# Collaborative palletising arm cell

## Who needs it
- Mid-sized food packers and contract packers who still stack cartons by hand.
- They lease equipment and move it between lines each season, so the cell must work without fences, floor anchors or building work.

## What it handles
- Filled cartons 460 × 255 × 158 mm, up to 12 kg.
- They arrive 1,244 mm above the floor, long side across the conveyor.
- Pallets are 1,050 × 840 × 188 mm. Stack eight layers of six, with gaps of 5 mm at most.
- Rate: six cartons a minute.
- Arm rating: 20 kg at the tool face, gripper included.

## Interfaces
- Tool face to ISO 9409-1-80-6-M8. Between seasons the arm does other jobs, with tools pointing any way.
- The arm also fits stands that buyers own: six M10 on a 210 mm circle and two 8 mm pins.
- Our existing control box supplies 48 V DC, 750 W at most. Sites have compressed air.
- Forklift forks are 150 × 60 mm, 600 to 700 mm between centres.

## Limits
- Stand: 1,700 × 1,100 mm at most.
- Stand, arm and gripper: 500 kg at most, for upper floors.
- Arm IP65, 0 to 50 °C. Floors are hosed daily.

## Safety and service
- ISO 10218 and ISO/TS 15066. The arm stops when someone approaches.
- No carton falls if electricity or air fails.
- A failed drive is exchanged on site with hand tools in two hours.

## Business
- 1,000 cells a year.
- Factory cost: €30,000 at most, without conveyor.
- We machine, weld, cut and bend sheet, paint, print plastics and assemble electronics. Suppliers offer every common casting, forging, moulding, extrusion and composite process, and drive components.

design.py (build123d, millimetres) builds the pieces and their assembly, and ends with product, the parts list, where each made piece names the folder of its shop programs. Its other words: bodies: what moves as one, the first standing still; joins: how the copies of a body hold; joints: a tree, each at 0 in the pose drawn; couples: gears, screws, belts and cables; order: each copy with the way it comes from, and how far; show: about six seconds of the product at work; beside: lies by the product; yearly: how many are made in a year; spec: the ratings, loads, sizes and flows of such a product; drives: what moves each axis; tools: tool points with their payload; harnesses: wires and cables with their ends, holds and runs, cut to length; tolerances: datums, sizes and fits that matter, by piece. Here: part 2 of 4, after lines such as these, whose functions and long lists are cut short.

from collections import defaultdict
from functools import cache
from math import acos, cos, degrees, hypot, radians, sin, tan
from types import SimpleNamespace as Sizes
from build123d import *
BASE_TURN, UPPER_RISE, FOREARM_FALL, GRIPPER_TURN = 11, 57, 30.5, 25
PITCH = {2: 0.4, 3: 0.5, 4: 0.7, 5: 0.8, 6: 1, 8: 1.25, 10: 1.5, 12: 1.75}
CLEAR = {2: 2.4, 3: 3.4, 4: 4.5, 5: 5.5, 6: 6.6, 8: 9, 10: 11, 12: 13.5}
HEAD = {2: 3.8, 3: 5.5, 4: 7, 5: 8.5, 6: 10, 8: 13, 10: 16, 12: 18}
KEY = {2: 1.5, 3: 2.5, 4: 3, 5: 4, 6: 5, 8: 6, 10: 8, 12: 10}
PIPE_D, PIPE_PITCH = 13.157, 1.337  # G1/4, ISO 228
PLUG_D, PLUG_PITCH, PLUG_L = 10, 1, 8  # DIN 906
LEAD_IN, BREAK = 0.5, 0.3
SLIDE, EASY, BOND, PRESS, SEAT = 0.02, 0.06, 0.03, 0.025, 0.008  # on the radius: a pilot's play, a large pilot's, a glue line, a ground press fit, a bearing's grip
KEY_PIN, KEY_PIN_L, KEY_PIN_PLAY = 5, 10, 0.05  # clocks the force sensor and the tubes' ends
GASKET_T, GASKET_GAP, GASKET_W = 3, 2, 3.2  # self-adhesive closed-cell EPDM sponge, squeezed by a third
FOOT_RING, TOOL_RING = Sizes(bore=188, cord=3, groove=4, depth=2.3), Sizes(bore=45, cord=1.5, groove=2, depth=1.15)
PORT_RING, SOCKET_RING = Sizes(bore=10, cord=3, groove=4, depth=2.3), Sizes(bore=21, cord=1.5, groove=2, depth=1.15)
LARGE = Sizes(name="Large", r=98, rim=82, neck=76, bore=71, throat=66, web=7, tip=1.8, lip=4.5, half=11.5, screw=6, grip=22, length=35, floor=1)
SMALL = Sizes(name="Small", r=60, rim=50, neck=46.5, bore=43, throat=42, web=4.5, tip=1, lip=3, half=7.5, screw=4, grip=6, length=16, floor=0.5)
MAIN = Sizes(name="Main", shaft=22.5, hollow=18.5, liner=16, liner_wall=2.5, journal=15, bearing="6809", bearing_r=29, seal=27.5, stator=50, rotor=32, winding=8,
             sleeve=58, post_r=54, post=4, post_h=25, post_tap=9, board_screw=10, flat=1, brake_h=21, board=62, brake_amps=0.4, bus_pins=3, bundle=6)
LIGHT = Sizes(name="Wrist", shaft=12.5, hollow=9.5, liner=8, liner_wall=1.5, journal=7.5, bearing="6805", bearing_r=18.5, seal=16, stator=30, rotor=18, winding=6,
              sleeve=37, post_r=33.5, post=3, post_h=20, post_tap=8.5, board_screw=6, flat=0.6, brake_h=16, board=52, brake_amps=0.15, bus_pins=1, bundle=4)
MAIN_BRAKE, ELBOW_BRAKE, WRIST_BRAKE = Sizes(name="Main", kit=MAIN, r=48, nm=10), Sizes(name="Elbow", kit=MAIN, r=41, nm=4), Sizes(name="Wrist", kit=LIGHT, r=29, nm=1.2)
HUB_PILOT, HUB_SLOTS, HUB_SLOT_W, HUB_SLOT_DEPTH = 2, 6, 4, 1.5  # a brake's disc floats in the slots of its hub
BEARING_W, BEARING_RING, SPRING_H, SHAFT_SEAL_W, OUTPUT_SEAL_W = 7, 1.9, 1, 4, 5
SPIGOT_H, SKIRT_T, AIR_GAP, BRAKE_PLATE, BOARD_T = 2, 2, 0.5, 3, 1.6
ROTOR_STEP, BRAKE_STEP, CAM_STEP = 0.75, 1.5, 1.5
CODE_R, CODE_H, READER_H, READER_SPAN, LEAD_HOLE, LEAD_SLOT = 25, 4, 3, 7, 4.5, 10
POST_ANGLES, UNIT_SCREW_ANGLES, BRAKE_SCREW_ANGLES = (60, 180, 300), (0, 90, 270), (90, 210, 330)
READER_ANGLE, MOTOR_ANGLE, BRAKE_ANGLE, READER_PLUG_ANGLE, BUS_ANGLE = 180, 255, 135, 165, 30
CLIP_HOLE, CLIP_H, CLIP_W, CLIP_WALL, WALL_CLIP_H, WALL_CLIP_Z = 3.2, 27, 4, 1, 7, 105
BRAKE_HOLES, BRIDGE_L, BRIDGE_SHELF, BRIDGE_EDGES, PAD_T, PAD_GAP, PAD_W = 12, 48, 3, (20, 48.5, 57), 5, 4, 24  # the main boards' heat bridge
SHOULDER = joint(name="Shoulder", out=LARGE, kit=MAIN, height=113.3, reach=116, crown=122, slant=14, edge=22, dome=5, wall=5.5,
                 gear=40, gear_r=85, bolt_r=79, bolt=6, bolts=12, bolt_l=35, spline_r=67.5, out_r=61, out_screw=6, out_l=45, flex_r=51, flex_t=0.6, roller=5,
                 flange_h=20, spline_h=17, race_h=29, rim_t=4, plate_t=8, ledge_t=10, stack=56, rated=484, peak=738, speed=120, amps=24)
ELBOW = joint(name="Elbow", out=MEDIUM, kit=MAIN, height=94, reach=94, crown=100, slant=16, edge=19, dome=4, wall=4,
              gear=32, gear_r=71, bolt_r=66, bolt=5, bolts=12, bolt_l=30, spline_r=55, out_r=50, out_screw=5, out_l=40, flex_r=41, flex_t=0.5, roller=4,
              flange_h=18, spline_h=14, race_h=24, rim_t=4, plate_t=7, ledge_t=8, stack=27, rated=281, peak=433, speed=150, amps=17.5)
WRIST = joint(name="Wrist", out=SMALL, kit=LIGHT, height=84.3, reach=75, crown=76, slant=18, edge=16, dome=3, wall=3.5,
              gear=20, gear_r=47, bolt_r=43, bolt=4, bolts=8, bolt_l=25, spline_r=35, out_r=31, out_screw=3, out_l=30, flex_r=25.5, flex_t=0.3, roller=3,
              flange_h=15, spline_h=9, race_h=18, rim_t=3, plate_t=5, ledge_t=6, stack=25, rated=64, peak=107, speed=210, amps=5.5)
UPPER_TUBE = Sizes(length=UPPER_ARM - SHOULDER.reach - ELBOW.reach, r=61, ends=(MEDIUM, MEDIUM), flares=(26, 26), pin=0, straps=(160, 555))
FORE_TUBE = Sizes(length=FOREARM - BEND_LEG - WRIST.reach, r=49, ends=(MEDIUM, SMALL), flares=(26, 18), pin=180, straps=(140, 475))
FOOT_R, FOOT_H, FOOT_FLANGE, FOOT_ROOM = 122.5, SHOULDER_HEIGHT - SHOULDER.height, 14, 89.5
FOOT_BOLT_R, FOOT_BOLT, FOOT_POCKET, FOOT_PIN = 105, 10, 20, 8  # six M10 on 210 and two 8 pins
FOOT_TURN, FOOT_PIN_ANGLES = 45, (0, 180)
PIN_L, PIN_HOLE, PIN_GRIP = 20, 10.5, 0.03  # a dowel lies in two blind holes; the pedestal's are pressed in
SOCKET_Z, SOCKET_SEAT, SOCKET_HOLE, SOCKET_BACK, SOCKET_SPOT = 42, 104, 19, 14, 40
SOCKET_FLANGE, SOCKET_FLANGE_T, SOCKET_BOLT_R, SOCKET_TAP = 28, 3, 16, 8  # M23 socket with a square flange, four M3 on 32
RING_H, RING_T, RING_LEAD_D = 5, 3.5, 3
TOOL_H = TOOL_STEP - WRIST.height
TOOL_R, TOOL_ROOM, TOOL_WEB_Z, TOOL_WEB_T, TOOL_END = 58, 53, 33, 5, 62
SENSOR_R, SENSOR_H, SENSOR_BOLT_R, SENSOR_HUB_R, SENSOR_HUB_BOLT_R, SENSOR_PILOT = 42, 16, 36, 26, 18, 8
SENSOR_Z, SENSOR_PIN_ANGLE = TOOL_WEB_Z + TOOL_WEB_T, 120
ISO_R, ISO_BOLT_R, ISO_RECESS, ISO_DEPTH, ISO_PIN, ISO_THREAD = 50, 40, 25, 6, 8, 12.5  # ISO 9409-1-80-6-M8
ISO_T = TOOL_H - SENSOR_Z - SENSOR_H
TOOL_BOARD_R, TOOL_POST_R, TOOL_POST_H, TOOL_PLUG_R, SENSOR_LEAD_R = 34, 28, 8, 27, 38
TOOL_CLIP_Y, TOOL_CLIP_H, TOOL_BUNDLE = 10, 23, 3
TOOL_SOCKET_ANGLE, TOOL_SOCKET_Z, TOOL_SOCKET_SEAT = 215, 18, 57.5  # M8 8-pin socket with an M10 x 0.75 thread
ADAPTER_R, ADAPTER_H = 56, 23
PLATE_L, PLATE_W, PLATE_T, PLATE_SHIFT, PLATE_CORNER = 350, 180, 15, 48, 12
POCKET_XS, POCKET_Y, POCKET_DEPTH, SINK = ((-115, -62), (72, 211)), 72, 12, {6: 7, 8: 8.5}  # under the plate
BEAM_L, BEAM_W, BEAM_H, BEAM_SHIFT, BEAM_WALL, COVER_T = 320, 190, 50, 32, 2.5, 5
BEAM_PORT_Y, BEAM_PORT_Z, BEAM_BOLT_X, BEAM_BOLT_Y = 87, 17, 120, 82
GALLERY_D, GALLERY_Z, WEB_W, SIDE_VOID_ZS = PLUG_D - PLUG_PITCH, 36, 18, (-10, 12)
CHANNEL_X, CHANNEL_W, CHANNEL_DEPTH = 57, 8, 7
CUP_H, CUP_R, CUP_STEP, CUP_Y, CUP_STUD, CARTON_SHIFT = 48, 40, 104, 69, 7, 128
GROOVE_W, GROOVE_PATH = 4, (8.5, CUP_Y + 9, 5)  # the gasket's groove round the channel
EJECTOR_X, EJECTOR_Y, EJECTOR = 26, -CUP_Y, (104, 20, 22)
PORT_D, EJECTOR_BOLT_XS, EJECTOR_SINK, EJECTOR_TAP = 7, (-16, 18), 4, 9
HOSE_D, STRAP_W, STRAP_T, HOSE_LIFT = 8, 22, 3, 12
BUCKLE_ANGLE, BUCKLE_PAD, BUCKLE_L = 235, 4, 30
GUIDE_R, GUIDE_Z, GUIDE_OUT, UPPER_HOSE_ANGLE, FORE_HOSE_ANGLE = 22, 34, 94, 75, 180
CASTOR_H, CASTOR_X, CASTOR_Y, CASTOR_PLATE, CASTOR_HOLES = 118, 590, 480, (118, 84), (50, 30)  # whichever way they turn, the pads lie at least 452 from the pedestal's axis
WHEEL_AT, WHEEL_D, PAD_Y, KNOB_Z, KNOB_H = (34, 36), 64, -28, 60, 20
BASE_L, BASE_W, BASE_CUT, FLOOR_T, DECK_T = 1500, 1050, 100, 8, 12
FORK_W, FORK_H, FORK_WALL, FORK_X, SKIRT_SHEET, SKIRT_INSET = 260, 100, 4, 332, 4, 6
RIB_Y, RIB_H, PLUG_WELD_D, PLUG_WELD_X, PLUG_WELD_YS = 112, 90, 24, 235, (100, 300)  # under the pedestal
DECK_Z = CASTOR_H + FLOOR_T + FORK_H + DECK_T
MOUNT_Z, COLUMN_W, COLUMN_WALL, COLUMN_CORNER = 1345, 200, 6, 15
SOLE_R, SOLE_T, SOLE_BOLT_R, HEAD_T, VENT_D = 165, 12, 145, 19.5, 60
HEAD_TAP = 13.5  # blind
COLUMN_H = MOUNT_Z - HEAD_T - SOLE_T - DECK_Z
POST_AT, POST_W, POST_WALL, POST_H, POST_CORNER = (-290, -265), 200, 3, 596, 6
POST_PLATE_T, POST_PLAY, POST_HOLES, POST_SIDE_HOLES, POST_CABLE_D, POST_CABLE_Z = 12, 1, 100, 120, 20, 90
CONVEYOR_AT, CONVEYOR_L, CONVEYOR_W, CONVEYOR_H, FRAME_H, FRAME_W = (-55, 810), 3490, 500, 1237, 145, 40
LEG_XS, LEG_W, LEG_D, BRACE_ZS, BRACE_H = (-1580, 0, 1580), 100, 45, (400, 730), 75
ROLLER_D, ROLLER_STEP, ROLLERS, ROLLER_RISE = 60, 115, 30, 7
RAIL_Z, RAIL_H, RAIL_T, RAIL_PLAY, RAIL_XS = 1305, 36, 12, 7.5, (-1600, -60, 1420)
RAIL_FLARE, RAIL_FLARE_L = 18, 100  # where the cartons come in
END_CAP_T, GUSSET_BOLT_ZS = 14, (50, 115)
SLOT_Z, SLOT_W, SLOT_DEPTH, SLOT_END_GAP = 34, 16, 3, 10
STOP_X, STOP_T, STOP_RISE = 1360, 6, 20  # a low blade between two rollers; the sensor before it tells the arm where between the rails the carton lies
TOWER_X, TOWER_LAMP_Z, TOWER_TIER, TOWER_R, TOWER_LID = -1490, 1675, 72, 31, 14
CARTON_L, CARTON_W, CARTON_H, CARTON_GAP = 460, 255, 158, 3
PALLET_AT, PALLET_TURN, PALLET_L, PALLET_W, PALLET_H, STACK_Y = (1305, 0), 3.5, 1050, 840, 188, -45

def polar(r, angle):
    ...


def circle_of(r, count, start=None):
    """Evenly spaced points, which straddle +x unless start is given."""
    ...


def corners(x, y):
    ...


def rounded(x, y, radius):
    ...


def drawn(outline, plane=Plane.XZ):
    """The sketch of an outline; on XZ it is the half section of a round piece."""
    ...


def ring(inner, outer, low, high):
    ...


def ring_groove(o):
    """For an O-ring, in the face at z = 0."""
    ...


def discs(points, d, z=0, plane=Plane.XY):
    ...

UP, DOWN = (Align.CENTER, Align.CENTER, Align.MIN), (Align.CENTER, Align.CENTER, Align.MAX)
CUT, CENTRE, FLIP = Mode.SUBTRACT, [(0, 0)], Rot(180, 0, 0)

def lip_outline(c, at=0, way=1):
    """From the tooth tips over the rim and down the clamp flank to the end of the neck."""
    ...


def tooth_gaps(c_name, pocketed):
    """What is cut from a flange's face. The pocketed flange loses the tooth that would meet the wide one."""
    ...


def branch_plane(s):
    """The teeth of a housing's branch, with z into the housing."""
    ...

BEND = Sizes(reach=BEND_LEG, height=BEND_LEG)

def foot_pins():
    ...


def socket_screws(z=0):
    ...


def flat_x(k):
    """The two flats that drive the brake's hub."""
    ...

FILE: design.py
def make_bearing_ring(k, outer):
    a, b = (k.bearing_r, k.shaft + BEARING_RING + 0.25) if outer else (k.shaft, k.shaft + BEARING_RING)
    with BuildPart() as bearing:
        revolve(drawn([(a, 0, BREAK), (b, 0), (b, BEARING_W), (a, BEARING_W, BREAK)]), Axis.Z)
    return bearing.part


def make_wave_spring(k):
    with BuildPart() as spring:
        revolve(ring(k.bearing_r - 3, k.bearing_r - 0.5, 0, SPRING_H), Axis.Z)
    return spring.part


def make_stator(s):
    k = s.kit
    bore, top = k.rotor + AIR_GAP, s.stack + k.winding
    with BuildPart() as stator:
        revolve(drawn([(bore, 0), (k.stator, 0, LEAD_IN), (k.stator, s.stack, LEAD_IN), (bore, s.stack)]), Axis.Z)
        revolve(drawn([(bore + 1, -k.winding, -2), (k.stator - 2.5, -k.winding, -2), (k.stator - 2.5, top, -2), (bore + 1, top, -2)]), Axis.Z)
    return stator.part


def make_rotor(s):
    k = s.kit
    with BuildPart() as rotor:
        revolve(drawn([(k.shaft - ROTOR_STEP, 0, BREAK), (k.rotor, 0), (k.rotor, s.stack), (k.shaft - ROTOR_STEP, s.stack, BREAK)]), Axis.Z)
        with PolarLocations(k.rotor, 16):
            Box(5, 1.2, s.stack, align=UP, mode=CUT)
    return rotor.part


def make_brake_body(b):
    """Friction plate, three spacers, armature and coil."""
    k = b.kit
    hub, lining = k.shaft + 2.5, BRAKE_PLATE + 3.2
    with BuildPart() as brake:
        revolve(ring(hub, k.sleeve, 0, BRAKE_PLATE), Axis.Z)
        revolve(drawn([(k.stator - 2, -1.5), (k.stator, -1.5, BREAK), (k.stator, 0), (k.stator - 2, 0)]), Axis.Z)
        extrude(discs(circle_of(b.r - 2.5, 3, 0), 4), lining)
        revolve(drawn([(hub, lining), (b.r, lining), (b.r, k.brake_h - 0.5, 1), (hub, k.brake_h - 0.5)]), Axis.Z)
        revolve(ring(b.r - 1, b.r, lining + 2, lining + 2.4), Axis.Z, mode=CUT)
        extrude(discs(circle_of(k.post_r, BRAKE_HOLES, 0), CLEAR[k.post]), BRAKE_PLATE, mode=CUT)
        # The motor's leads lie in this notch while the drive slides through its housing's ledge
        with PolarLocations(k.sleeve, 1, MOTOR_ANGLE):
            Box(2 * (k.sleeve - k.stator), LEAD_SLOT, BRAKE_PLATE, align=UP, mode=CUT)
    return brake.part


def make_brake_hub(k):
    """Slides onto the shaft's two flats."""
    bore = k.shaft - BRAKE_STEP
    with BuildPart() as hub:
        revolve(drawn([(bore, 0, BREAK), (k.shaft + 2, 0), (k.shaft + 2, k.brake_h), (bore, k.brake_h)]), Axis.Z)
        with BuildSketch(Plane.XY.offset(HUB_PILOT)):
            Circle(k.shaft)
            Rectangle(2 * flat_x(k), 3 * k.shaft, mode=CUT)
        extrude(amount=k.brake_h - HUB_PILOT)
        with PolarLocations(k.shaft + 2, HUB_SLOTS):
            Box(2 * HUB_SLOT_DEPTH, HUB_SLOT_W, k.brake_h, align=UP, mode=CUT)
    return hub.part


def make_brake_disc(b):
    bore, low = b.kit.shaft + 2 + SLIDE, BRAKE_PLATE + 0.1
    with BuildPart() as disc:
        with BuildSketch(Plane.XY.offset(low)):
            Circle(b.r - 5)
            Circle(bore, mode=CUT)
            with PolarLocations(bore, HUB_SLOTS):
                Rectangle(2 * HUB_SLOT_DEPTH - 0.4, HUB_SLOT_W - 2 * SLIDE)
        extrude(amount=3)
    return disc.part


def make_code_ring(k):
    with BuildPart() as code:
        revolve(drawn([(k.shaft - BRAKE_STEP, 0, BREAK), (k.shaft + 2, 0), (k.shaft + 2, 1.5), (CODE_R, 1.5), (CODE_R, CODE_H + 1), (k.shaft - BRAKE_STEP, CODE_H + 1)]), Axis.Z)
    return code.part


def snap_post(height):
    r = CLIP_HOLE / 2 - 0.05
    with BuildPart() as post:
        revolve(drawn([(0, -BOARD_T - 1.4), (r - 0.5, -BOARD_T - 1.4), (r + 0.4, -BOARD_T), (r, -BOARD_T), (r, 0), (3.2, 0), (3.2, 1), (r, 3), (r, height), (0, height)]), Axis.Z)
        Box(1.2, 8, 16, mode=CUT)
    return post.part


def make_tool_clip():
    """Snaps into the tool board; its eye stands over the bus plug."""
    eye = [(0, -TOOL_CLIP_Y)]
    with BuildPart() as clip:
        add(snap_post(TOOL_CLIP_H))
        with BuildSketch(Plane.XY.offset(TOOL_CLIP_H)):
            SlotCenterPoint((0, -TOOL_CLIP_Y / 2), (0, 0), CLIP_W)
            with Locations(*eye):
                Circle(TOOL_BUNDLE / 2 + CLIP_WALL)
                Circle(TOOL_BUNDLE / 2, mode=CUT)
        extrude(amount=CLIP_W / 2, both=True)
    return clip.part


def make_standoff_clip(d):
    """Snaps into a board; its eye lies along x."""
    with BuildPart() as clip:
        add(snap_post(CLIP_H))
        extrude(discs([(0, CLIP_H)], d + 2 * CLIP_WALL, 0, Plane.YZ), CLIP_W / 2, both=True)
        extrude(discs([(0, CLIP_H)], d, 0, Plane.YZ), CLIP_W, both=True, mode=CUT)
    return clip.part


def make_wall_clip(wall_r, bundle):
    """Sticks to a bore on +x."""
    bore = wall_r - BOND
    with BuildPart() as clip:
        with BuildSketch():
            with Locations((bore, 0)):
                Rectangle(5, 16)
                Rectangle(2 * WALL_CLIP_H, CLIP_W)
            Circle(bore, mode=Mode.INTERSECT)
            with Locations((bore - WALL_CLIP_H, 0)):
                Circle(bundle / 2 + CLIP_WALL)
                Circle(bundle / 2, mode=CUT)
        extrude(amount=6, both=True)
    return clip.part


def make_post(d, height):
    """A hexagon spacer with a stud below and a thread above."""
    with BuildPart() as post:
        with BuildSketch():
            RegularPolygon(HEAD[d] / 2, 6, major_radius=False, rotation=30)
        extrude(amount=height)
        Cylinder(d / 2, stud_length(d, height), align=DOWN)
        extrude(discs(CENTRE, d, height), -stud_length(d, height) - 1, mode=CUT)
    return post.part


def stud_length(d, height):
    return min(2 * d + 2, height - 3)


def make_cap_screw(d, length):
    with BuildPart() as screw:
        revolve(drawn([(0, -length), (d / 2, -length), (d / 2, 0), (HEAD[d] / 2, 0), (HEAD[d] / 2, d, d / 10), (0, d)]), Axis.Z)
        with BuildSketch(Plane.XY.offset(d)):
            RegularPolygon(KEY[d] / 2, 6, major_radius=False)
        extrude(amount=-0.55 * d, mode=CUT)
    return screw.part


def make_dowel(d, length):
    with BuildPart() as dowel:
        revolve(drawn([(0, 0), (d / 2, 0, LEAD_IN), (d / 2, length, LEAD_IN), (0, length)]), Axis.Z)
    return dowel.part


# ================================================================ Tool end: z runs from its teeth to the tool face
TOOL_SOCKET = Plane(origin=(*polar(TOOL_SOCKET_SEAT, TOOL_SOCKET_ANGLE), TOOL_SOCKET_Z), x_dir=(0, 0, 1), z_dir=(*polar(1, TOOL_SOCKET_ANGLE), 0))
SENSOR_PIN, SENSOR_HUB_PIN, TOOL_PIN = polar(SENSOR_BOLT_R, SENSOR_PIN_ANGLE), (SENSOR_HUB_BOLT_R, 0), (ISO_BOLT_R, 0)


def sensor_housing_outline():
    c, seal_z = SMALL, TOOL_END - OUTPUT_SEAL_W
    return [*lip_outline(c), (TOOL_R + 2, c.half, BREAK), (TOOL_R + 2, c.half + 1.5), (TOOL_R, c.half + 3.5), (TOOL_R, TOOL_END, 1.5), (TOOL_ROOM + 2, TOOL_END, BREAK), (TOOL_ROOM + 2, seal_z), (TOOL_ROOM, seal_z),
            (TOOL_ROOM, SENSOR_Z, -1), (SENSOR_PILOT + SLIDE, SENSOR_Z, LEAD_IN), (SENSOR_PILOT + SLIDE, TOOL_WEB_Z), (TOOL_ROOM - 1, TOOL_WEB_Z), (TOOL_ROOM - 1, c.half + 4), (c.bore, c.half + 4)]


def tool_posts():
    return [polar(TOOL_POST_R, angle) for angle in POST_ANGLES]


def make_sensor_housing():
    with BuildPart() as housing:
        revolve(drawn(sensor_housing_outline()), Axis.Z)
        add(tooth_gaps(SMALL.name, True), mode=CUT)
        extrude(discs([*circle_of(SENSOR_BOLT_R, 6), (SENSOR_LEAD_R, 0)], CLEAR[5], TOOL_WEB_Z), TOOL_WEB_T, mode=CUT)
        extrude(discs(tool_posts(), 3, TOOL_WEB_Z), TOOL_WEB_T, mode=CUT)
        extrude(discs([SENSOR_PIN], KEY_PIN - PIN_GRIP, TOOL_WEB_Z), TOOL_WEB_T, mode=CUT)
        extrude(discs(CENTRE, 10, 0, TOOL_SOCKET), -8, mode=CUT)
        extrude(discs(CENTRE, 13.5, 0, TOOL_SOCKET), 5, mode=CUT)
    return housing.part


def make_force_sensor():
    with BuildPart() as sensor:
        revolve(drawn([(0, -3), (SENSOR_PILOT, -3, LEAD_IN), (SENSOR_PILOT, 0), (SENSOR_R, 0), (SENSOR_R, SENSOR_H - 2), (SENSOR_HUB_R, SENSOR_H - 2), (SENSOR_HUB_R, SENSOR_H),
                       (SENSOR_PILOT, SENSOR_H), (SENSOR_PILOT, SENSOR_H + 3, LEAD_IN), (0, SENSOR_H + 3)]), Axis.Z)
        extrude(discs(circle_of(SENSOR_BOLT_R, 6), 5), 9, mode=CUT)
        extrude(discs(circle_of(SENSOR_HUB_BOLT_R, 6), 5, SENSOR_H), -9, mode=CUT)
        extrude(discs([SENSOR_PIN], KEY_PIN + KEY_PIN_PLAY), KEY_PIN_L / 2 + LEAD_IN, mode=CUT)
        extrude(discs([SENSOR_HUB_PIN], KEY_PIN + KEY_PIN_PLAY, SENSOR_H), -KEY_PIN_L / 2 - LEAD_IN, mode=CUT)
    return sensor.part


def tool_flange_outline():
    return [(SENSOR_PILOT + SLIDE, 0, LEAD_IN), (ISO_R, 0, 1), (ISO_R, ISO_T, LEAD_IN), (ISO_RECESS, ISO_T, LEAD_IN), (ISO_RECESS, ISO_T - ISO_DEPTH - 5), (SENSOR_PILOT + SLIDE, ISO_T - ISO_DEPTH - 5)]


def make_tool_flange():
    with BuildPart() as flange:
        revolve(drawn(tool_flange_outline()), Axis.Z)
        extrude(discs(circle_of(ISO_BOLT_R, 6), 8, ISO_T), -ISO_THREAD, mode=CUT)
        extrude(discs(circle_of(ISO_BOLT_R, 6), 8 - PITCH[8], ISO_T), -ISO_THREAD - 2, mode=CUT)
        extrude(discs([TOOL_PIN], ISO_PIN, ISO_T), -PIN_HOLE, mode=CUT)
        extrude(discs([SENSOR_HUB_PIN], KEY_PIN - PIN_GRIP), ISO_T, mode=CUT)
        revolve(ring_groove(TOOL_RING), Axis.Z, mode=CUT)
        extrude(discs(circle_of(SENSOR_HUB_BOLT_R, 6), CLEAR[5]), ISO_T, mode=CUT)
    return flange.part


def make_tool_board():
    with BuildPart() as board:
        Cylinder(TOOL_BOARD_R, BOARD_T, align=UP)
        extrude(discs(tool_posts(), CLEAR[3] - 0.2), BOARD_T, mode=CUT)
        extrude(discs([(0, TOOL_CLIP_Y)], CLIP_HOLE), BOARD_T, mode=CUT)
    return board.part


def make_tool_plug():
    """An angled M8 plug; its cable leaves along +x."""
    with BuildPart() as plug:
        extrude(discs(CENTRE, 8, 2), 4)
        revolve(drawn([(0, 6), (5.5, 6), (5.5, 22, -2), (0, 22)]), Axis.Z)
        extrude(discs([(0, 16)], 9, 0, Plane.YZ), 22)
    return plug.part


# ================================================================ Gripper: z runs from the tool face toward the carton
def adapter_outline():
    return [(ISO_RECESS - 7, 1 - ISO_DEPTH, LEAD_IN), (ISO_RECESS - SLIDE, 1 - ISO_DEPTH, LEAD_IN), (ISO_RECESS - SLIDE, 0), (ADAPTER_R, 0, 1), (ADAPTER_R, ADAPTER_H, 1),
            (ISO_RECESS - SLIDE, ADAPTER_H), (ISO_RECESS - SLIDE, ADAPTER_H + 4, LEAD_IN), (ISO_RECESS - 7, ADAPTER_H + 4, LEAD_IN)]


def make_gripper_adapter():
    with BuildPart() as adapter:
        revolve(drawn(adapter_outline()), Axis.Z)
        extrude(discs(circle_of(ISO_BOLT_R, 6), CLEAR[8]), ADAPTER_H, mode=CUT)
        extrude(discs([TOOL_PIN], ISO_PIN - PIN_GRIP), ADAPTER_H, mode=CUT)
    return adapter.part


def beam_bolts():
    return [(BEAM_SHIFT + x, y) for x, y in corners(BEAM_BOLT_X, BEAM_BOLT_Y)]


def cup_places():
    return [(CARTON_SHIFT + x, y) for x, y in corners(CUP_STEP / 2, CUP_Y)]


def ejector_bolts():
    return [(EJECTOR_X + x, EJECTOR_Y) for x in EJECTOR_BOLT_XS]


def make_gripper_plate():
    with BuildPart() as plate:
        with BuildSketch(), Locations((PLATE_SHIFT, 0)):
            RectangleRounded(PLATE_L, PLATE_W, PLATE_CORNER)
        extrude(amount=PLATE_T)
        with BuildSketch(Plane.XY.offset(PLATE_T)):
            for near, far in POCKET_XS:
                with Locations(((near + far) / 2, 0)):
                    RectangleRounded(far - near, 2 * POCKET_Y, PLATE_CORNER)
        extrude(amount=-POCKET_DEPTH, mode=CUT)
        revolve(drawn([(0, 0), (ISO_RECESS + LEAD_IN, 0), (ISO_RECESS, LEAD_IN), (ISO_RECESS, PLATE_T), (0, PLATE_T)]), Axis.Z, mode=CUT)
        extrude(discs(circle_of(ISO_BOLT_R, 6), CLEAR[8]), PLATE_T, mode=CUT)
        extrude(discs(circle_of(ISO_BOLT_R, 6), HEAD[8] + 2, PLATE_T), -SINK[8], mode=CUT)
        extrude(discs(beam_bolts(), CLEAR[6]), PLATE_T, mode=CUT)
        extrude(discs(beam_bolts(), HEAD[6] + 1), SINK[6], mode=CUT)
        extrude(discs([TOOL_PIN], ISO_PIN + KEY_PIN_PLAY), PLATE_T, mode=CUT)
        extrude(discs([(CHANNEL_X, EJECTOR_Y)], PORT_D), PLATE_T, mode=CUT)
        with BuildSketch(Plane.XY.offset(PLATE_T)), Locations((CHANNEL_X, 0)):
            SlotCenterToCenter(2 * CUP_Y, CHANNEL_W, rotation=90)
        extrude(amount=-CHANNEL_DEPTH, mode=CUT)
        extrude(Pos(CHANNEL_X, 0, PLATE_T) * groove_band(GROOVE_W), GASKET_GAP, dir=(0, 0, -1), mode=CUT)
        extrude(discs(ejector_bolts(), 4), EJECTOR_TAP, mode=CUT)
        extrude(discs(ejector_bolts(), 4 - PITCH[4]), EJECTOR_TAP + 2, mode=CUT)
    return plate.part


def beam_outline():
    return rounded(BEAM_W / 2, BEAM_H / 2, 4)


def beam_voids():
    """The dead voids between the two webs, and on each side between the screw bosses."""
    high, outer, slim, full = BEAM_H / 2 - BEAM_WALL, BEAM_W / 2 - BEAM_WALL, PORT_D / 2 + BEAM_WALL, WEB_W / 2
    top, bottom = SIDE_VOID_ZS
    half = [(CUP_Y - slim, -high, -2), (CUP_Y - slim, 0), (CUP_Y - full, 3), (CUP_Y - full, high, -2)]
    side = [(CUP_Y + slim, top, -2), (outer, top, -2), (outer, bottom, -2), (CUP_Y + full, bottom, -2), (CUP_Y + full, 3), (CUP_Y + slim, 0)]
    other_half, other_side = ([(-y, z, *corner) for y, z, *corner in outline[::-1]] for outline in (half, side))
    return [half + other_half, side, other_side]


def galleries():
    """In the beam's section."""
    return [(y, GALLERY_Z - BEAM_H / 2) for y in (-CUP_Y, CUP_Y)]


def beam_ports():
    return [(CHANNEL_X, y) for y, _ in galleries()]


def make_gripper_beam():
    end = Plane(origin=(BEAM_SHIFT - BEAM_L / 2, 0, BEAM_H / 2), x_dir=(0, 1, 0), z_dir=(1, 0, 0))
    with BuildPart() as beam:
        extrude(drawn(beam_outline(), end), BEAM_L, dir=(1, 0, 0))
        for void in beam_voids():
            extrude(drawn(void, end), BEAM_L, dir=(1, 0, 0), mode=CUT)
        extrude(discs(galleries(), GALLERY_D, 0, end), BEAM_L, mode=CUT)
        for at, way in ((0, 1), (BEAM_L, -1)):
            extrude(discs(galleries(), PLUG_D, at, end), (PLUG_L + 3) * way, mode=CUT)
            extrude(discs(corners(BEAM_PORT_Y, BEAM_PORT_Z), 5, at, end), 10 * way, mode=CUT)
            extrude(discs(corners(BEAM_PORT_Y, BEAM_PORT_Z), 5 - PITCH[5], at, end), 13 * way, mode=CUT)
        extrude(discs(beam_bolts(), 6), 10, mode=CUT)
        extrude(discs(beam_bolts(), 6 - PITCH[6]), 12, mode=CUT)
        extrude(discs(beam_ports(), PORT_D), GALLERY_Z, mode=CUT)
        extrude(discs(cup_places(), PIPE_D, BEAM_H), -CUP_STUD - 2, mode=CUT)
        extrude(discs(cup_places(), round(PIPE_D - PIPE_PITCH, 1), BEAM_H), GALLERY_Z - BEAM_H - 1, mode=CUT)
    return beam.part


def groove_edges(width):
    """The outer and inner edge of a band round the channel."""
    return [rounded(*(size + way * width / 2 for size in GROOVE_PATH)) for way in (1, -1)]


def groove_band(width):
    outer, inner = groove_edges(width)
    return drawn(outer, Plane.XY) - drawn(inner, Plane.XY)


def make_beam_cover():
    with BuildPart() as cover:
        extrude(drawn(beam_outline(), Plane.XY), COVER_T, dir=(0, 0, 1))
        extrude(discs(corners(BEAM_PORT_Y, BEAM_PORT_Z), CLEAR[5]), COVER_T, mode=CUT)
    return cover.part


def make_beam_gasket():
    with BuildPart() as gasket:
        extrude(groove_band(GASKET_W), GASKET_T, dir=(0, 0, 1))
    return gasket.part


def make_gallery_plug():
    with BuildPart() as plug:
        Cylinder(PLUG_D / 2, PLUG_L, align=DOWN)
        with BuildSketch():
            RegularPolygon(2.5, 6, major_radius=False)
        extrude(amount=-PLUG_L / 2, mode=CUT)
    return plug.part


def make_cup_fitting():
    with BuildPart() as fitting:
        Cylinder(PIPE_D / 2, CUP_STUD, align=DOWN)
        with BuildSketch():
            RegularPolygon(11, 6)
        extrude(amount=16)
        Cylinder(7, 24, align=UP)
        extrude(discs(CENTRE, 7, -CUP_STUD), CUP_H, mode=CUT)
    return fitting.part


def make_suction_cup():
    with BuildPart() as cup:
        revolve(drawn([(7, 16), (18, 16), (20, 22), (CUP_R - 3, 29, -1.5), (CUP_R - 14, 37), (CUP_R, CUP_H - 1), (CUP_R, CUP_H), (CUP_R - 3, CUP_H), (CUP_R - 18, 37), (CUP_R - 8, 29.5), (18, 24), (7, 24)]), Axis.Z)
    return cup.part


def make_ejector():
    """Valves, three-stage nozzle, silencer, filter and vacuum switch in one block, screwed down over its port.
    The suction valve is open without current, and a non-return valve keeps the vacuum if the air fails."""
    bolts, port = [(x, 0) for x in EJECTOR_BOLT_XS], CHANNEL_X - EJECTOR_X
    with BuildPart() as ejector:
        Box(*EJECTOR, align=DOWN)
        fillet(ejector.edges().filter_by(Axis.X).group_by(Axis.Z)[0], 2)
        extrude(discs([(port, 0)], PORT_D), -8, mode=CUT)
        revolve(Pos(port, 0) * FLIP * ring_groove(PORT_RING), Axis((port, 0, 0), (0, 0, 1)), mode=CUT)
        extrude(discs(bolts, CLEAR[4]), -EJECTOR[2], mode=CUT)
        extrude(discs(bolts, HEAD[4] + 1, -EJECTOR[2]), EJECTOR_SINK, mode=CUT)
    return ejector.part


def make_hose_strap(t):
    """A hook-and-loop strap with a pad for its buckle, and an eye for the hose on +x."""
    with BuildPart() as strap:
        with BuildSketch():
            Circle(t.r + STRAP_T)
            with Locations((t.r + HOSE_LIFT / 2 + 2, 0)):
                RectangleRounded(HOSE_LIFT + 12, 16, 5)
            with PolarLocations(t.r, 1, BUCKLE_ANGLE):
                RectangleRounded(2 * BUCKLE_PAD, BUCKLE_L + 4, 2)
            Circle(t.r, mode=CUT)
            with Locations((t.r + HOSE_LIFT, 0)):
                Circle(HOSE_D / 2 + 0.1, mode=CUT)
        extrude(amount=STRAP_W / 2, both=True)
    return strap.part


def make_strap_buckle():
    with BuildPart() as buckle:
        with BuildSketch(Plane.YZ):
            RectangleRounded(BUCKLE_L, STRAP_W + 6, 4)
            with GridLocations(BUCKLE_L / 2 - 2, 0, 2, 1):
                RectangleRounded(5, STRAP_W, 1, mode=CUT)
        extrude(amount=2)
    return buckle.part


def make_hose_guide():
    """A ball eye on a saddle, which is bonded to the tube with structural acrylic."""
    saddle_z = GUIDE_Z + 24
    with BuildPart() as guide:
        with Locations((GUIDE_OUT, 0, GUIDE_Z)):
            Sphere(GUIDE_R)
        extrude(drawn([(UPPER_TUBE.r - 2, saddle_z), (GUIDE_OUT - 14, GUIDE_Z), (GUIDE_OUT - 8, GUIDE_Z + 14), (UPPER_TUBE.r + 2, saddle_z + 24), (UPPER_TUBE.r - 2, saddle_z + 24)]), 8, both=True)
        Cylinder(UPPER_TUBE.r + BOND, 4 * saddle_z, mode=CUT)
        extrude(discs([(GUIDE_OUT, 0)], HOSE_D + 0.2), 2 * saddle_z, mode=CUT)
    return guide.part


# ================================================================ Base, pedestal and scanner post
def deck_outline():
    x, y = BASE_L / 2, BASE_W / 2
    side = [(x - BASE_CUT, -y, -14), (x, BASE_CUT - y, -14), (x, y - BASE_CUT, -14), (x - BASE_CUT, y, -14)]
    return side + [(-a, -b, r) for a, b, r in side]


def castor_bolts():
    return [(x + i, y + j) for x, y in corners(CASTOR_X, CASTOR_Y) for i, j in corners(*CASTOR_HOLES)]


def post_bolts():
    return [(POST_AT[0] + x, POST_AT[1] + y) for x, y in corners(POST_HOLES / 2, POST_HOLES / 2)]


def plug_welds():
    return [place for y in PLUG_WELD_YS for place in corners(PLUG_WELD_X, y)]


def make_floor_plate():
    with BuildPart() as plate:
        extrude(drawn(deck_outline(), Plane.XY), FLOOR_T, dir=(0, 0, 1))
        extrude(discs(castor_bolts(), 8), FLOOR_T, mode=CUT)
        extrude(discs(CENTRE, VENT_D), FLOOR_T, mode=CUT)
        extrude(discs(plug_welds(), PLUG_WELD_D), FLOOR_T, mode=CUT)
    return plate.part


def make_deck():
    with BuildPart() as deck:
        extrude(drawn(deck_outline(), Plane.XY), DECK_T, dir=(0, 0, 1))
        extrude(discs(circle_of(SOLE_BOLT_R, 8), 12), DECK_T, mode=CUT)
        extrude(discs(post_bolts(), 6), DECK_T, mode=CUT)
        extrude(discs(CENTRE, VENT_D), DECK_T, mode=CUT)
    return deck.part


def box_section(w, h, wall, corner):
    with BuildSketch() as section:
        RectangleRounded(w, h, corner)
        RectangleRounded(w - 2 * wall, h - 2 * wall, corner - wall, mode=CUT)
    return section.sketch


def make_fork_tube():
    with BuildPart() as tube:
        extrude(box_section(FORK_W, FORK_H, FORK_WALL, 2 * FORK_WALL), BASE_W / 2, both=True)
    return tube.part


def make_middle_skirt():
    with BuildPart() as skirt:
        Box(2 * FORK_X - FORK_W, FORK_H, SKIRT_SHEET, align=UP)
    return skirt.part


def make_deck_rib():
    """Takes the pedestal's moment to the fork tubes; its corners clear their seams."""
    x, y = FORK_X - FORK_W / 2, RIB_H / 2
    with BuildPart() as rib:
        extrude(drawn([(-x, -y, DECK_T), (x, -y, DECK_T), (x, y, DECK_T), (-x, y, DECK_T)], Plane.XY), DECK_T, dir=(0, 0, 1))
    return rib.part


def skirt_line(inset):
    """The corners of an end skirt's face, inset from the deck's edge."""
    x, y, cut = BASE_L / 2 - inset, BASE_W / 2 - inset, BASE_CUT - inset * (1 - tan(radians(22.5)))
    start = FORK_X + FORK_W / 2
    return [(start, -y), (x - cut, -y), (x, cut - y), (x, y - cut), (x - cut, y), (start, y)]


def make_end_skirt():
    outer, inner = skirt_line(SKIRT_INSET), skirt_line(SKIRT_INSET + SKIRT_SHEET)[::-1]
    outline = [outer[0], *((*p, -2.5 * SKIRT_SHEET) for p in outer[1:-1]), outer[-1], inner[0], *((*p, -1.5 * SKIRT_SHEET) for p in inner[1:-1]), inner[-1]]
    with BuildPart() as skirt:
        extrude(drawn(outline, Plane.XY), FORK_H, dir=(0, 0, 1))
    return skirt.part


def make_castor():
    """A levelling castor, standing on its lowered pad; the wheel trails along +y."""
    with BuildPart() as castor:
        with BuildSketch(Plane.XY.offset(CASTOR_H)):
            RectangleRounded(*CASTOR_PLATE, 10)
        extrude(amount=-6)
        extrude(discs(CENTRE, 76, CASTOR_H - 6), -12)
        extrude(drawn([(-52, 22, -6), (50, 22, -12), (56, 62, -20), (36, CASTOR_H - 18, -8), (-42, CASTOR_H - 18, -10)], Plane.YZ), 42, both=True)
        with Locations((0, PAD_Y - 6, KNOB_Z)):
            Box(48, 56, KNOB_H, align=UP, mode=CUT)
        extrude(discs([WHEEL_AT], WHEEL_D + 4, 0, Plane.YZ), 19, both=True, mode=CUT)
        extrude(discs([WHEEL_AT], 12, 0, Plane.YZ), 42, both=True, mode=CUT)
        extrude(discs([(0, PAD_Y)], 12), KNOB_Z, mode=CUT)
        extrude(discs(corners(*CASTOR_HOLES), CLEAR[8], CASTOR_H), -6, mode=CUT)
    return castor.part


def make_castor_wheel():
    with BuildPart() as wheel:
        extrude(discs([WHEEL_AT], WHEEL_D, 0, Plane.YZ), 18.8, both=True)
        fillet(wheel.edges().filter_by(GeomType.CIRCLE), 4)
        extrude(discs([WHEEL_AT], 12, 0, Plane.YZ), 42, both=True)
    return wheel.part


def make_castor_pad():
    with BuildPart() as pad:
        with Locations((0, PAD_Y)):
            Cone(29, 25, 14, align=UP)
            Cylinder(6, KNOB_Z + KNOB_H - 2, align=UP)
    return pad.part


def make_castor_knob():
    with BuildPart() as knob:
        with Locations((0, PAD_Y, KNOB_Z)):
            Cylinder(21, KNOB_H, align=UP)
            Cylinder(6, KNOB_H, align=UP, mode=CUT)
            with PolarLocations(22, 12):
                Cylinder(3, KNOB_H, align=UP, mode=CUT)
    return knob.part


def make_pedestal_sole():
    with BuildPart() as sole:
        revolve(ring(VENT_D / 2, SOLE_R, 0, SOLE_T), Axis.Z)
        extrude(discs(circle_of(SOLE_BOLT_R, 8), CLEAR[12]), SOLE_T, mode=CUT)
    return sole.part


def make_pedestal_tube():
    with BuildPart() as tube:
        extrude(box_section(COLUMN_W, COLUMN_W, COLUMN_WALL, COLUMN_CORNER), COLUMN_H)
    return tube.part


def make_pedestal_head():
    """It closes the foot from below."""
    with BuildPart() as head:
        with BuildSketch():
            RectangleRounded(COLUMN_W + 10, COLUMN_W + 10, COLUMN_CORNER + 5)
            Circle(FOOT_R)
        extrude(amount=HEAD_T)
        extrude(discs(circle_of(FOOT_BOLT_R, 6), FOOT_BOLT, HEAD_T), -HEAD_TAP, mode=CUT)
        extrude(discs(circle_of(FOOT_BOLT_R, 6), FOOT_BOLT - PITCH[FOOT_BOLT], HEAD_T), -HEAD_TAP - 2.5, mode=CUT)
        extrude(discs(foot_pins(), FOOT_PIN - PIN_GRIP, HEAD_T), -PIN_HOLE, mode=CUT)
        with Locations(*((x, y, HEAD_T - PIN_HOLE) for x, y in foot_pins())):
            Cone(0, FOOT_PIN / 2 - 0.1, 2.4, align=DOWN, mode=CUT)
    return head.part


def post_side_holes():
    return [(x, z) for x in (-POST_SIDE_HOLES / 2, POST_SIDE_HOLES / 2) for z in (POST_PLATE_T / 2, POST_H - POST_PLATE_T / 2)]


def make_scanner_post():
    # Screwed to its two plates from the back and the left
    with BuildPart() as post:
        extrude(box_section(POST_W, POST_W, POST_WALL, POST_CORNER), POST_H)
        extrude(discs(post_side_holes(), CLEAR[5], 0, Plane.XZ), -POST_W, mode=CUT)
        extrude(discs(post_side_holes(), CLEAR[5], 0, Plane.YZ), -POST_W, mode=CUT)
        extrude(discs([(0, POST_CABLE_Z)], POST_CABLE_D, 0, Plane.XZ), -POST_W, mode=CUT)
    return post.part


def make_post_plate():
    wide = POST_W - 2 * POST_WALL - POST_PLAY
    edge = [(x, POST_PLATE_T / 2) for x in (-POST_SIDE_HOLES / 2, POST_SIDE_HOLES / 2)]
    with BuildPart() as plate:
        with BuildSketch(), Locations((-POST_PLAY / 2, POST_PLAY / 2)):
            RectangleRounded(wide, wide, POST_CORNER)
        extrude(amount=POST_PLATE_T)
        extrude(discs(CENTRE, VENT_D), POST_PLATE_T, mode=CUT)
        extrude(discs(corners(POST_HOLES / 2, POST_HOLES / 2), CLEAR[6]), POST_PLATE_T, mode=CUT)
        for side in (Plane.XZ, Plane.YZ):
            extrude(discs(edge, 5, POST_WALL - POST_W / 2, side), 11, mode=CUT)
            extrude(discs(edge, 5 - PITCH[5], POST_WALL - POST_W / 2, side), 14, mode=CUT)
    return plate.part


def make_grommet():
    r = POST_CABLE_D / 2
    with BuildPart() as grommet:
        revolve(drawn([(3, -2), (r + 2, -2), (r + 2, 0), (r, 0), (r, POST_WALL), (r + 1, POST_WALL), (r - 1, POST_WALL + 3), (3, POST_WALL + 3)]), Axis.Z)
    return grommet.part


def make_scanner_body():
    with BuildPart() as body:
        with BuildSketch():
            RectangleRounded(140, 140, 40)
        extrude(amount=60)
        extrude(discs(corners(POST_HOLES / 2, POST_HOLES / 2), 6), 12, mode=CUT)
    return body.part


def make_scanner_display():
    with BuildPart() as display:
        with BuildSketch(Plane.XY.offset(60)):
            RectangleRounded(132, 132, 40)
        extrude(amount=62)
        chamfer(display.edges().group_by(Axis.Z)[-1], 6)
        with Locations((0, -66, 88)):
            Box(44, 4, 32, mode=CUT)
    return display.part


def make_scanner_window():
    with BuildPart() as window:
        revolve(drawn([(0, 122), (40, 122), (61, 180), (61, 202, -6), (0, 202)]), Axis.Z)
    return window.part

# ================================================================ Conveyor, pallet and cartons: bought as they stand
def slot_outline(face, way):
    """The mounting slot along a side frame, from its lower edge to its upper."""
    z, floor = CONVEYOR_H - FRAME_H + SLOT_Z, face - SLOT_DEPTH * way
    return [(face, z - SLOT_W / 2), (floor, z - SLOT_W / 2 + 2), (floor, z + SLOT_W / 2 - 2), (face, z + SLOT_W / 2)]


def make_slot_cover():
    with BuildPart() as cover:
        extrude(drawn(slot_outline(CONVEYOR_W / 2, 1), Plane.YZ), CONVEYOR_L / 2 - SLOT_END_GAP, both=True)
    return cover.part


def make_conveyor_frame():
    under = CONVEYOR_H - FRAME_H
    with BuildPart() as frame:
        for way in (-1, 1):
            face, back = way * CONVEYOR_W / 2, way * (CONVEYOR_W / 2 - FRAME_W)
            extrude(drawn([(back, under), (face, under), *slot_outline(face, way), (face, CONVEYOR_H, -6), (back, CONVEYOR_H)], Plane.YZ), CONVEYOR_L / 2, both=True)
        with Locations(*((x, 0, under) for x in (20 - CONVEYOR_L / 2, *LEG_XS, CONVEYOR_L / 2 - 20))):
            Box(30, CONVEYOR_W - 2 * FRAME_W, 80, align=UP)
    return frame.part


def make_conveyor_legs():
    """Two pierced channel legs with head plates, feet and two braces."""
    top = CONVEYOR_H - FRAME_H
    with BuildPart() as legs:
        with Locations((0, (LEG_D - CONVEYOR_W) / 2)):
            Box(LEG_W, LEG_D, top, align=UP)
            with Locations((0, 4)):
                Box(LEG_W - 8, LEG_D, top, align=UP, mode=CUT)
            Box(2.2 * LEG_W, LEG_D + 20, 6, align=UP)
        face = Plane.XZ.offset(CONVEYOR_W / 2)
        extrude(drawn([(-120, top), (-120, top - 25), (-LEG_W / 2, top - 110), (-LEG_W / 2, top - 160), (LEG_W / 2, top - 160), (LEG_W / 2, top - 110), (120, top - 25), (120, top)], face), 4, both=True)
        with Locations(*((0, LEG_D / 2 - CONVEYOR_W / 2 + 4, z) for z in range(100, top - 200, 75))):
            Box(LEG_W + 2, 12, 24, mode=CUT)
        mirror(about=Plane.XZ)
        with Locations(*((LEG_W / 2 - 14, 0, z) for z in BRACE_ZS)):
            Box(24, CONVEYOR_W - 6, BRACE_H)
    return legs.part


def make_conveyor_roller():
    with BuildPart() as roller:
        Cylinder(ROLLER_D / 2, CONVEYOR_W - 2 * FRAME_W - 8, rotation=(90, 0, 0))
        Box(11, CONVEYOR_W - 2 * FRAME_W, 11)
    return roller.part


def make_conveyor_rail():
    """Its first end flares toward +y."""
    x, y = CONVEYOR_L / 2 - 10, RAIL_T / 2
    with BuildPart() as rail:
        extrude(drawn([(-x, RAIL_FLARE - y), (RAIL_FLARE_L - x, -y, -100), (x, -y), (x, y), (RAIL_FLARE_L - x, y, -100), (-x, RAIL_FLARE + y)], Plane.XY), RAIL_H, both=True)
        extrude(drawn(rounded(x, RAIL_H / 2, 12)), RAIL_FLARE + RAIL_T, both=True, mode=Mode.INTERSECT)
    return rail.part


def make_rail_bracket():
    with BuildPart() as bracket:
        extrude(drawn([(-35, 0), (35, 0), (35, 16, -6), (15, 22, -6), (15, RAIL_Z - RAIL_H / 2 - CONVEYOR_H), (-15, RAIL_Z - RAIL_H / 2 - CONVEYOR_H), (-15, 22, -6), (-35, 16, -6)]), 5, both=True)
    return bracket.part


def make_conveyor_end_cap():
    with BuildPart() as cap:
        extrude(drawn(rounded(FRAME_W / 2, FRAME_H / 2, 6), Plane.YZ), END_CAP_T / 2, both=True)
    return cap.part


def make_conveyor_bolt():
    with BuildPart() as bolt:
        Cylinder(11, 2, align=UP)
        with BuildSketch():
            RegularPolygon(7.5, 6, major_radius=False)
        extrude(amount=9)
    return bolt.part


def make_carton_stop():
    with BuildPart() as stop:
        Box(STOP_T, CONVEYOR_W - 2 * FRAME_W, ROLLER_D + STOP_RISE, align=(Align.MIN, Align.CENTER, Align.MAX))
    return stop.part


def make_carton_sensor():
    with BuildPart() as sensor:
        Box(20, 30, 34, align=UP)
        fillet(sensor.edges().filter_by(Axis.Z), 3)
        extrude(discs([(0, 22)], 12, 15, Plane.XZ), -1, mode=CUT)
    return sensor.part


def make_tower_light_pole():
    with BuildPart() as pole:
        revolve(drawn([(0, CONVEYOR_H - 90), (19, CONVEYOR_H - 90), (19, TOWER_LAMP_Z - 100), (36, TOWER_LAMP_Z - 85), (36, TOWER_LAMP_Z - 70), (19, TOWER_LAMP_Z - 55), (19, TOWER_LAMP_Z - 35),
                       (TOWER_R, TOWER_LAMP_Z - 15), (TOWER_R, TOWER_LAMP_Z), (0, TOWER_LAMP_Z)]), Axis.Z)
        with Locations((0, -12, CONVEYOR_H - 50)):
            Box(60, 26, 70)
    return pole.part


def make_tower_lamp():
    with BuildPart() as lamp:
        revolve(drawn([(0, 0), (TOWER_R, 0, 2), (TOWER_R, TOWER_TIER, 2), (0, TOWER_TIER)]), Axis.Z)
    return lamp.part


def make_tower_light_lid():
    with BuildPart() as lid:
        revolve(drawn([(0, 0), (TOWER_R, 0, 1), (TOWER_R, TOWER_LID, -4), (0, TOWER_LID)]), Axis.Z)
    return lid.part


def make_air_regulator():
    with BuildPart() as regulator:
        Box(44, 56, 44, align=(Align.CENTER, Align.MAX, Align.CENTER))
        with Locations((0, -34)):
            Cylinder(17, 66, align=UP)
            Cylinder(19, 130, align=DOWN)
            Cylinder(6, 150, align=DOWN)
    return regulator.part


def make_pallet():
    with BuildPart() as pallet:
        with BuildSketch():
            RectangleRounded(PALLET_L, PALLET_W, 25)
        extrude(amount=PALLET_H)
        for way in (-1, 1):
            x, y = way * PALLET_L * 0.22, way * PALLET_W * 0.22
            extrude(drawn([(x - 175, 0), (x + 175, 0), (x + 160, PALLET_H - 45, -15), (x - 160, PALLET_H - 45, -15)], Plane.XZ), PALLET_W, both=True, mode=CUT)
            extrude(drawn([(y - 135, 30, -10), (y + 135, 30, -10), (y + 125, PALLET_H - 50, -15), (y - 125, PALLET_H - 50, -15)], Plane.YZ), PALLET_L, both=True, mode=CUT)
        with Locations((0, 0, PALLET_H / 2 - 15)), GridLocations(PALLET_L * 0.435, PALLET_W, 3, 2):
            Box(60, 24, PALLET_H - 80, mode=CUT)
        with Locations((0, 0, PALLET_H)), GridLocations(PALLET_L / 10.5, PALLET_W / 8.5, 10, 8):
            Box(70, 70, 50, mode=CUT)
    return pallet.part


def make_carton():
    with BuildPart() as carton:
        Box(CARTON_W, CARTON_L, CARTON_H, align=UP)
        chamfer(carton.edges(), 2)
    return carton.part


# ================================================================ Where each copy stands, what it is joined to, and when it goes in
PLACES, BODIES, JOINS, JOINTS, COUPLES, DRIVES, HARNESSES = defaultdict(list), defaultdict(list), [], [], [], [], []
X, Y, Z = Vector(1, 0, 0), Vector(0, 1, 0), Vector(0, 0, 1)
FLOOR, KEY_DOWEL = Location(), f"Dowel {KEY_PIN}x{KEY_PIN_L}"


def point(frame, *at):
    return [round(v, 3) for v in (frame * Pos(*at)).position]


def way(frame, along):
    return [round(v, 6) for v in (frame * Pos(along)).position - frame.position]


def put(piece, frame, body):
    PLACES[piece].append(frame)
    BODIES[body].append(f"{piece}-{len(PLACES[piece])}")
    return BODIES[body][-1]


def screws(d, length, frame, points, z, body, upward=False):
    return [put(f"Screw M{d}x{length}", frame * Pos(x, y, z) * Rot(180 * upward, 0, 0), body) for x, y in points]


def o_ring(name, o, frame, body):
    return put(f"{name} O-ring", frame * Pos(0, 0, o.depth / 2), body)


def step(copies, frame, along, travel):
    return {"put": [copies] if isinstance(copies, str) else copies, "from": way(frame, along), "travel": travel}


def join(how, first, *others):
    JOINS.extend([first, other, how] for other in others)


def branch(s):
    return branch_plane(s).location


# The chain from the foot to the tool: OUTPUT is each joint's output flange, JOINT its housing
FOOT = Pos(0, 0, MOUNT_Z) * Rot(0, 0, FOOT_TURN)
OUTPUT, JOINT = {}, {}
OUTPUT[1] = FOOT * Pos(0, 0, FOOT_H)
JOINT[1] = OUTPUT[1] * Rot(0, 0, 90 + BASE_TURN - FOOT_TURN)
OUTPUT[2] = JOINT[1] * branch(SHOULDER) * FLIP
JOINT[2] = OUTPUT[2] * Rot(0, 0, 90 - UPPER_RISE)
UPPER = JOINT[2] * branch(SHOULDER) * FLIP
JOINT[3] = UPPER * Pos(0, 0, UPPER_TUBE.length) * branch(ELBOW).inverse()
OUTPUT[3] = JOINT[3] * Rot(0, 0, UPPER_RISE + FOREARM_FALL - 180)
FORE = OUTPUT[3] * FLIP * branch(BEND) * FLIP
JOINT[4] = FORE * Pos(0, 0, FORE_TUBE.length) * branch(WRIST).inverse()
OUTPUT[4] = JOINT[4] * Rot(0, 0, FOREARM_FALL)
JOINT[5] = OUTPUT[4] * FLIP * branch(WRIST).inverse()
OUTPUT[5] = JOINT[5] * Rot(0, 0, 90)
JOINT[6] = OUTPUT[5] * FLIP * branch(WRIST).inverse()
OUTPUT[6] = JOINT[6] * Rot(0, 0, 180 + GRIPPER_TURN - BASE_TURN)
TOOL = OUTPUT[6] * FLIP
TOOL_FACE = TOOL * Pos(0, 0, TOOL_H)
GRIPPER = TOOL_FACE * Pos(0, 0, ADAPTER_H)
CONVEYOR, POST, PALLET = Pos(*CONVEYOR_AT), Pos(*POST_AT, DECK_Z), Pos(*PALLET_AT) * Rot(0, 0, PALLET_TURN)
SIZE = {1: SHOULDER, 2: SHOULDER, 3: ELBOW, 4: WRIST, 5: WRIST, 6: WRIST}
BRAKE = {1: ELBOW_BRAKE, 2: MAIN_BRAKE, 3: ELBOW_BRAKE, 4: WRIST_BRAKE, 5: WRIST_BRAKE, 6: WRIST_BRAKE}
SHAFT_BUNDLE = {1: MAIN.bundle, 2: MAIN.bundle, 3: LIGHT.bundle, 4: LIGHT.bundle, 5: LIGHT.bundle, 6: TOOL_BUNDLE}
AXIS_NAME = {1: "base", 2: "shoulder", 3: "elbow", 4: "wrist 1", 5: "wrist 2", 6: "wrist 3"}
LINKS = ["stand", "shoulder link", "upper arm", "forearm", "wrist 1 link", "wrist 2 link", "tool"]
HOUSING = {1: "Base housing", 2: "Shoulder housing", 3: "Elbow housing", 4: "Wrist housing", 5: "Wrist housing", 6: "Wrist housing"}


def build_stand():
    stand, frame_z, column = LINKS[0], CASTOR_H + FLOOR_T, Pos(0, 0, DECK_Z) * Rot(0, 0, FOOT_TURN)
    floor, deck = put("Floor plate", Pos(0, 0, CASTOR_H), stand), put("Deck", Pos(0, 0, DECK_Z - DECK_T), stand)
    forks = [put("Fork tube", Pos(x, 0, frame_z + FORK_H / 2) * Rot(90, 0, 0), stand) for x in (-FORK_X, FORK_X)]
    skirts = [put("Middle skirt", Rot(0, 0, turn) * Pos(0, BASE_W / 2 - SKIRT_INSET, frame_z + FORK_H / 2) * Rot(90, 0, 0), stand) for turn in (0, 180)]
    skirts += [put("End skirt", Pos(0, 0, frame_z) * Rot(0, 0, turn), stand) for turn in (0, 180)]
    sole, tube, head = put("Pedestal sole", column, stand), put("Pedestal tube", column * Pos(0, 0, SOLE_T), stand), put("Pedestal head", FOOT * Pos(0, 0, -HEAD_T), stand)
    ribs = [put("Deck rib", Pos(0, y + DECK_T / 2, DECK_Z - DECK_T - RIB_H / 2) * Rot(90, 0, 0), stand) for y in (-RIB_Y, RIB_Y)]
    # TIG fillet welds. The base is built on its upturned deck; the floor plate closes it, welded round its rim and through its plug holes
    join("weld", deck, *forks, *ribs, *skirts)
    for rib in ribs:
        join("weld", rib, *forks)
    join("weld", floor, *forks, *skirts)
    join("weld", tube, sole, head)
    steps = [{"put": [deck]}, step(forks, FLOOR, -Z, 20), step(ribs, FLOOR, -Z, 110), step(skirts, FLOOR, -Z, 110), step(floor, FLOOR, -Z, 20)]
    for x, y in corners(CASTOR_X, CASTOR_Y):
        steps.append(step([put(f"Castor {part}", Pos(x, y), stand) for part in ("body", "wheel", "pad", "knob")], FLOOR, -Z, 20))
    pins = [put(f"Dowel {FOOT_PIN}x{PIN_L}", FOOT * Pos(x, y, -PIN_L / 2), stand) for x, y in foot_pins()]
    join("press", head, *pins)
    steps += [step(screws(8, 14, FLOOR, castor_bolts(), CASTOR_H - 6, stand, True), FLOOR, -Z, 15),
              {"group": "pedestal", "steps": [{"put": [sole]}, step(tube, FLOOR, Z, 20), step(head, FLOOR, Z, 20)]}, step("@pedestal", FLOOR, Z, 20),
              step(screws(12, 25, column, circle_of(SOLE_BOLT_R, 8), SOLE_T, stand), FLOOR, Z, 30), step(pins, FLOOR, Z, 20)]
    top = POST * Pos(0, 0, POST_H)
    sides = [POST * side.offset(-POST_W / 2).location for side in (Plane.XZ, Plane.YZ)]
    scanner = [put(f"Safety scanner {part}", top, stand) for part in ("body", "display", "window")]
    return steps + [
        step(put("Post plate", POST, stand), FLOOR, Z, 20), step(screws(6, 20, FLOOR, post_bolts(), DECK_Z + POST_PLATE_T, stand), FLOOR, Z, 25),
        step(put("Scanner post", POST, stand), FLOOR, Z, 30), step(put("Grommet", sides[0] * Pos(0, POST_CABLE_Z), stand), FLOOR, Y, 10),
        {"group": "scanner", "steps": [{"put": scanner}, step(put("Post plate", top * Pos(0, 0, -POST_PLATE_T), stand), FLOOR, -Z, 20),
                                       step(screws(6, 20, top, corners(POST_HOLES / 2, POST_HOLES / 2), -POST_PLATE_T, stand, True), FLOOR, -Z, 25)]},
        step("@scanner", FLOOR, Z, 30), *(step(screws(5, 12, side, post_side_holes(), 0, stand, True), side, -Z, 15) for side in sides)]


def build_foot():
    stand = LINKS[0]
    foot, light = put("Foot", FOOT, stand), put("Light ring", FOOT * Pos(0, 0, FOOT_H - LARGE.half - RING_H), stand)
    clip = put("Foot wall clip", FOOT_CLIP, stand)
    join("glue", foot, light, clip)
    socket = FOOT * Pos(SOCKET_SEAT, 0, SOCKET_Z) * Rot(0, 90, 0)
    bench = [{"put": [foot]}, step(clip, FOOT, -Z, 70), step(o_ring("Socket", SOCKET_RING, socket, stand), socket, Z, 20), step(put("Arm socket", socket, stand), socket, Z, 35),
             step(screws(3, 10, socket, socket_screws(), SOCKET_FLANGE_T, stand), socket, Z, 35), step(o_ring("Foot", FOOT_RING, FOOT, stand), FOOT, -Z, 10)]
    return [{"group": "foot", "steps": bench}, step("@foot", FOOT, Z, 20),
            step(screws(FOOT_BOLT, 25, FOOT, circle_of(FOOT_BOLT_R, 6), FOOT_FLANGE, stand), FOOT, Z, 140), step(light, FOOT, Z, 25)]
